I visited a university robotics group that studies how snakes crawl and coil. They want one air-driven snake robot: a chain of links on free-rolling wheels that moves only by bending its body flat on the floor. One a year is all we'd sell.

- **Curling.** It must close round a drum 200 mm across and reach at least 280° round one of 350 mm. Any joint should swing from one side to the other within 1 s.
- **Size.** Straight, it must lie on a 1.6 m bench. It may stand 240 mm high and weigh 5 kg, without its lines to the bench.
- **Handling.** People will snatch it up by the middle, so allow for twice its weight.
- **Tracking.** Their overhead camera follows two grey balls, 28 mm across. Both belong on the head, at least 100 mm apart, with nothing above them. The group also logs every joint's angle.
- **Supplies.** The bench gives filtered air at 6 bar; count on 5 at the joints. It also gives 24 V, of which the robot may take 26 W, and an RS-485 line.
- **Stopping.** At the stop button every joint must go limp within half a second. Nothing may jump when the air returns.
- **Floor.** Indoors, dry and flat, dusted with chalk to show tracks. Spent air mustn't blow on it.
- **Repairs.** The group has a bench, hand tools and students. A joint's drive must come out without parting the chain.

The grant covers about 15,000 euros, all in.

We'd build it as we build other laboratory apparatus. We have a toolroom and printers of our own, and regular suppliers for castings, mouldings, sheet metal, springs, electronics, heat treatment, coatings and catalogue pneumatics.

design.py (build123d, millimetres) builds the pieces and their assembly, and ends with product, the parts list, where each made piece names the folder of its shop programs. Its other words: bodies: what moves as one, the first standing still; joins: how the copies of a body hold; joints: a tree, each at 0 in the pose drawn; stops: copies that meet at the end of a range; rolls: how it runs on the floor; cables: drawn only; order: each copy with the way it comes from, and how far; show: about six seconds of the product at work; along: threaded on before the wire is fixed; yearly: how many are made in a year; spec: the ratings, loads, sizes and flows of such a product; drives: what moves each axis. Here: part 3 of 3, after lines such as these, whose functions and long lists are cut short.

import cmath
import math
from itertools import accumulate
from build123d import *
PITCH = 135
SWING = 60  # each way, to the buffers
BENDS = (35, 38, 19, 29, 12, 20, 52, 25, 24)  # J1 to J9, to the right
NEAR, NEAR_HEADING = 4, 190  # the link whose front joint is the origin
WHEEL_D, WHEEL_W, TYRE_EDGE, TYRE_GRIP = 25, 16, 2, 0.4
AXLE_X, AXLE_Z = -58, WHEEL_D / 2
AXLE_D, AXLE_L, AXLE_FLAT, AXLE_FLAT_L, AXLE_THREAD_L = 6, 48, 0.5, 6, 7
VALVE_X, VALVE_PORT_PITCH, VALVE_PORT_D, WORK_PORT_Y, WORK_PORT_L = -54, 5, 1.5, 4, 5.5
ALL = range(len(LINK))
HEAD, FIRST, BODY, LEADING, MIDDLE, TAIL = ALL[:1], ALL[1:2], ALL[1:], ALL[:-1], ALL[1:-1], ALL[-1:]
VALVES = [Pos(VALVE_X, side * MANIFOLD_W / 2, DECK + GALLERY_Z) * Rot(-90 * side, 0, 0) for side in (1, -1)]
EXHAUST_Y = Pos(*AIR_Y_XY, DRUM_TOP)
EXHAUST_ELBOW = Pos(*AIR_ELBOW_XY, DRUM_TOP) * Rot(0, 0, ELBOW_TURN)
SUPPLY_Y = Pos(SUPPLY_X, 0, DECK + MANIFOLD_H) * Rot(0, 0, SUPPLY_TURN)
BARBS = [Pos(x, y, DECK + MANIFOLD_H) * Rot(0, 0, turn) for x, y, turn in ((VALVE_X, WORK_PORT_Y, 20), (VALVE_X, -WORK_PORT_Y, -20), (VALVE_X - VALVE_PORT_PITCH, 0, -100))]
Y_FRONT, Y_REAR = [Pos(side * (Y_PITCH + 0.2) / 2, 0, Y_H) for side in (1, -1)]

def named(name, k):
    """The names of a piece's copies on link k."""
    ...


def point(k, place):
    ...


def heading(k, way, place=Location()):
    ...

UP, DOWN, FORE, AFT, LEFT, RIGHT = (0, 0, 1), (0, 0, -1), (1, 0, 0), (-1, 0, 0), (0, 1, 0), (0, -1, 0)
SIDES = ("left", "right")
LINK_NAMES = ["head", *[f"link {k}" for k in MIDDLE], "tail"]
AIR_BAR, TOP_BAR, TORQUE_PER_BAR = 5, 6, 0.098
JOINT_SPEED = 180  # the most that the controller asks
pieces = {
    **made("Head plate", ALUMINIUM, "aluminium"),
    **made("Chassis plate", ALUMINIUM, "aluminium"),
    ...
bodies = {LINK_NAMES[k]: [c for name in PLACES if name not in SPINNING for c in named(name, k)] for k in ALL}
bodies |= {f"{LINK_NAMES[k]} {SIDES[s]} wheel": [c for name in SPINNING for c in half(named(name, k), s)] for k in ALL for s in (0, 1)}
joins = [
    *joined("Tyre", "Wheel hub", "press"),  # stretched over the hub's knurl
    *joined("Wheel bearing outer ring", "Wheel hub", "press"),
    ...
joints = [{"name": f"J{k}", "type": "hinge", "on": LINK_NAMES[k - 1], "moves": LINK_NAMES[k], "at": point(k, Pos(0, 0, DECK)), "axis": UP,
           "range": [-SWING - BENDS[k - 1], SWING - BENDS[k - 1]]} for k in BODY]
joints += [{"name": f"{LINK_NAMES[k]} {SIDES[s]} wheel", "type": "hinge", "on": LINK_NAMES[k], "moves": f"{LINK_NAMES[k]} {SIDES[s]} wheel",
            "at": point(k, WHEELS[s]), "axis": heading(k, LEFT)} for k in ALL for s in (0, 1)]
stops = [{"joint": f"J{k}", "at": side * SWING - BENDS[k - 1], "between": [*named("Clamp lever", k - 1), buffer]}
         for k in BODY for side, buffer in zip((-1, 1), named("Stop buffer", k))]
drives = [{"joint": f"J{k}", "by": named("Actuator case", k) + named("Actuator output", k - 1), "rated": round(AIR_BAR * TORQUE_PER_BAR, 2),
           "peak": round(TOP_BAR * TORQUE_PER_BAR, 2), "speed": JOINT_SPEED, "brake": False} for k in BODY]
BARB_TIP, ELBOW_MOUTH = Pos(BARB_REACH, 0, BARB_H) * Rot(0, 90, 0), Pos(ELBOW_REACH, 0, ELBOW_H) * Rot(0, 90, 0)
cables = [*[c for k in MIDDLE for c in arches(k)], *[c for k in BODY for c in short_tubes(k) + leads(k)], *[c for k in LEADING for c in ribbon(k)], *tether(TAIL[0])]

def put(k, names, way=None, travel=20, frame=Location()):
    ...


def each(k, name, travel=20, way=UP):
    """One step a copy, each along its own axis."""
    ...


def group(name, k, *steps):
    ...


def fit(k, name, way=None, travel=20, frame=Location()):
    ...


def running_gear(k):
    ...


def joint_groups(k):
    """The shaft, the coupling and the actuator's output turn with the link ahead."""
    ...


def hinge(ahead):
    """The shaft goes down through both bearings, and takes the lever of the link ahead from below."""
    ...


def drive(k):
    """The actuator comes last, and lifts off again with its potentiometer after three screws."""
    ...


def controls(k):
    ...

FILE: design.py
def link_steps(k):
    if k in HEAD:
        steps = [put(k, "Head plate"), put(k, "Stalk boss", UP), put(k, "Boss screw", DOWN), put(k, "Boss stud", DOWN), put(k, "Boss nut", DOWN),
                 fit(k, "front marker", UP), fit(k, "rear marker", UP), put(k, "Stalk screw", RIGHT, 10)]
    else:
        steps = [put(k, "Chassis plate"), fit(k, "pivot", UP), put(k, "Pillar", UP), put(k, "Pillar screw", DOWN), *hinge(k - 1),
                 fit(k, "left stop", DOWN, 25), fit(k, "right stop", DOWN, 25), put(k, "Stop nut", UP, 10), fit(k, "sensor plate", UP), put(k, "Actuator post", UP)]
    if k in TAIL:
        steps += [put(k, "Tail bracket", UP), put(k, "Tail screw", UP), put(k, "Tail nut", DOWN), put(k, "Bulkhead union", UP, 40), put(k, "Bulkhead nut", DOWN, 25),
                  put(k, "Tail elbow", DOWN, 15), put(k, "Hose clip", LEFT, 10), put(k, "Clip screw", LEFT, 10), put(k, "Clip nut", RIGHT, 5), put(k, "Inlet", AFT, 10), put(k, "Inlet nut", FORE, 5)]
    steps += [fit(k, "running gear", DOWN), put(k, "Axle block screw", UP)]
    if k in BODY:
        return steps + [fit(k, "valves", UP, 30), put(k, "Manifold screw", DOWN), put(k, "Standoff", UP, 30)]
    return steps + [put(k, "Short standoff", UP)]


def joining(k):
    """From tail to head, each link is lowered on the lever behind it and screwed to it; then it gets its boards."""
    steps = [fit(k, "link")] if k in TAIL else [fit(k, "link", UP, 45), put(k, "Lever screw", UP)]
    if k in BODY:
        return steps + [fit(k, "controller", UP, 30), put(k, "Board screw", UP), fit(k, "driver", UP)]
    return steps + [fit(k, "terminator", UP), put(k, "Cover standoff", UP)]


def head_groups(k):
    return [group("terminator", k, put(k, "Terminator board"), put(k, "Head socket", UP, 10)),
            *[group(f"{end} marker", k, put(k, [stalk]), put(k, [ball], UP, 15)) for end, stalk, ball in zip(("front", "rear"), named("Marker stalk", k), named("Marker ball", k))]]


def rear_plug(k):
    """It is brought in from the right, under the board's tab, and pushed home."""
    return {"put": named("Bus plug", k)[1:], "path": [[round(length * v, 3) for v in heading(k, way)] for way, length in ((AFT, 6), (RIGHT, 40))]}


def tied(k, end):
    """The sleeves are on the ribbon before its plugs are; each is laid on its tab and tied."""
    return [put(k, f"{end} sleeve", LEFT, 30), {"put": named(f"{end} tie", k), "in_place": "tied"}] if named(f"{end} tie", k) else []


order = []
for k in reversed(ALL):
    order += running_gear(k) + (head_groups(k) if k in HEAD else joint_groups(k) + controls(k)) + [group("link", k, *link_steps(k))] + joining(k)
for k in BODY:
    order += [*drive(k), each(k, "Bus plug", 5)[0], rear_plug(k), *tied(k, "Front"), *tied(k, "Rear"), put(k, named("Valve plug", k) + named("Sensor plug", k), UP, 10)]
order += [put(HEAD[0], "Head plug", AFT, 5), *tied(HEAD[0], "Head"), put(HEAD[0], "Head cover", UP, 35), put(HEAD[0], "Cover screw", UP),
          put(FIRST[0], "Tube plug", UP, 50), put(TAIL[0], "Line socket", AFT, 10)]

WAVE_L, WAVE_SLIP, WAVE_LIMIT = 5 * PITCH, 4, SWING - 3
CRAWL_L, CRAWL_STRIDE, CRAWL_SPEED = 1890, 45, 300


def crawl():
    """Each link follows its front joint like a trailer, and each wheel turns by its own way. The head keeps its line; in place of the weave
    with which it starts each bend, the other tyres run at a slip angle of WAVE_SLIP degrees at most."""
    lag = sum(math.atan(math.tau * arm / WAVE_L) for arm in (-AXLE_X, PITCH + AXLE_X))
    headings, limit, track = [0, *accumulate(map(math.radians, BENDS))], math.radians(WAVE_LIMIT), (AXLE_L + WHEEL_W) / 2
    rolled, last = {(k, side): 0 for k in BODY for side in SIDES}, {f"J{k}": 0 for k in BODY}
    for way in range(1, CRAWL_L + 1):
        motion = 1
        for k in BODY:
            along = cmath.exp(1j * headings[k])
            own, slip = motion / along, math.radians(WAVE_SLIP) * math.cos(math.tau * way / WAVE_L - k * lag)
            bend = headings[k] - headings[k - 1] - (own.imag + slip * own.real) / AXLE_X
            yaw = headings[k - 1] + max(-limit, min(limit, bend)) - headings[k]
            headings[k] += yaw
            motion -= 1j * yaw * PITCH * along
            for side, outward in zip(SIDES, (-track, track)):
                rolled[k, side] += own.real + yaw * outward
        if way % CRAWL_STRIDE == 0:
            bends = {f"J{k}": round(math.degrees(headings[k] - headings[k - 1]) - BENDS[k - 1], 1) for k in BODY}
            wheels = {f"{LINK_NAMES[k]} {side} wheel": round(math.degrees(2 * run / WHEEL_D)) for (k, side), run in rolled.items()}
            seconds = max(CRAWL_STRIDE / CRAWL_SPEED, *[abs(bends[joint] - last[joint]) / JOINT_SPEED for joint in bends])
            yield {"move": bends | wheels | {"roll": way}, "seconds": math.ceil(100 * seconds) / 100, "steady": True}
            last = bends


INSIDE = Pos(0, 0, -1)


def air(start, end, bore):
    return {"of": "air", "bar": AIR_BAR, "in": point(NEAR, start * INSIDE), "out": point(NEAR, end * INSIDE), "bore": bore}


# Through manifold and air block, the same on every link: supply line, supply to a valve, valve to its tube, a valve's exhaust, exhaust line
flows = [air(SUPPLY_Y * Y_FRONT, SUPPLY_Y * Y_REAR, 2), air(SUPPLY_Y * Y_FRONT, VALVES[0] * Pos(VALVE_PORT_PITCH, 0), 1.2), air(VALVES[0], BARBS[0] * BARB_TIP, 1),
         air(VALVES[0] * Pos(-VALVE_PORT_PITCH, 0), BARBS[2] * BARB_TIP, 1), air(EXHAUST_ELBOW * ELBOW_MOUTH, EXHAUST_Y * Y_REAR, 1.5)]

product = {
    "name": "Pneumatic snake robot",
    "yearly": 1,
    "pieces": pieces,
    "bodies": bodies,
    "joins": joins,
    "joints": joints,
    "stops": stops,
    "drives": drives,
    "rolls": {"along": heading(HEAD[0], FORE), "wheels": [[f"head {side} wheel", tyre] for side, tyre in zip(SIDES, named("Tyre", HEAD[0]))]},  # the other wheels trail, each along its own link
    "cables": cables,
    "order": order,
    "show": list(crawl()),
    "spec": {"grams": 4300, "volts": 24, "watts": 26, "flows": flows},
}
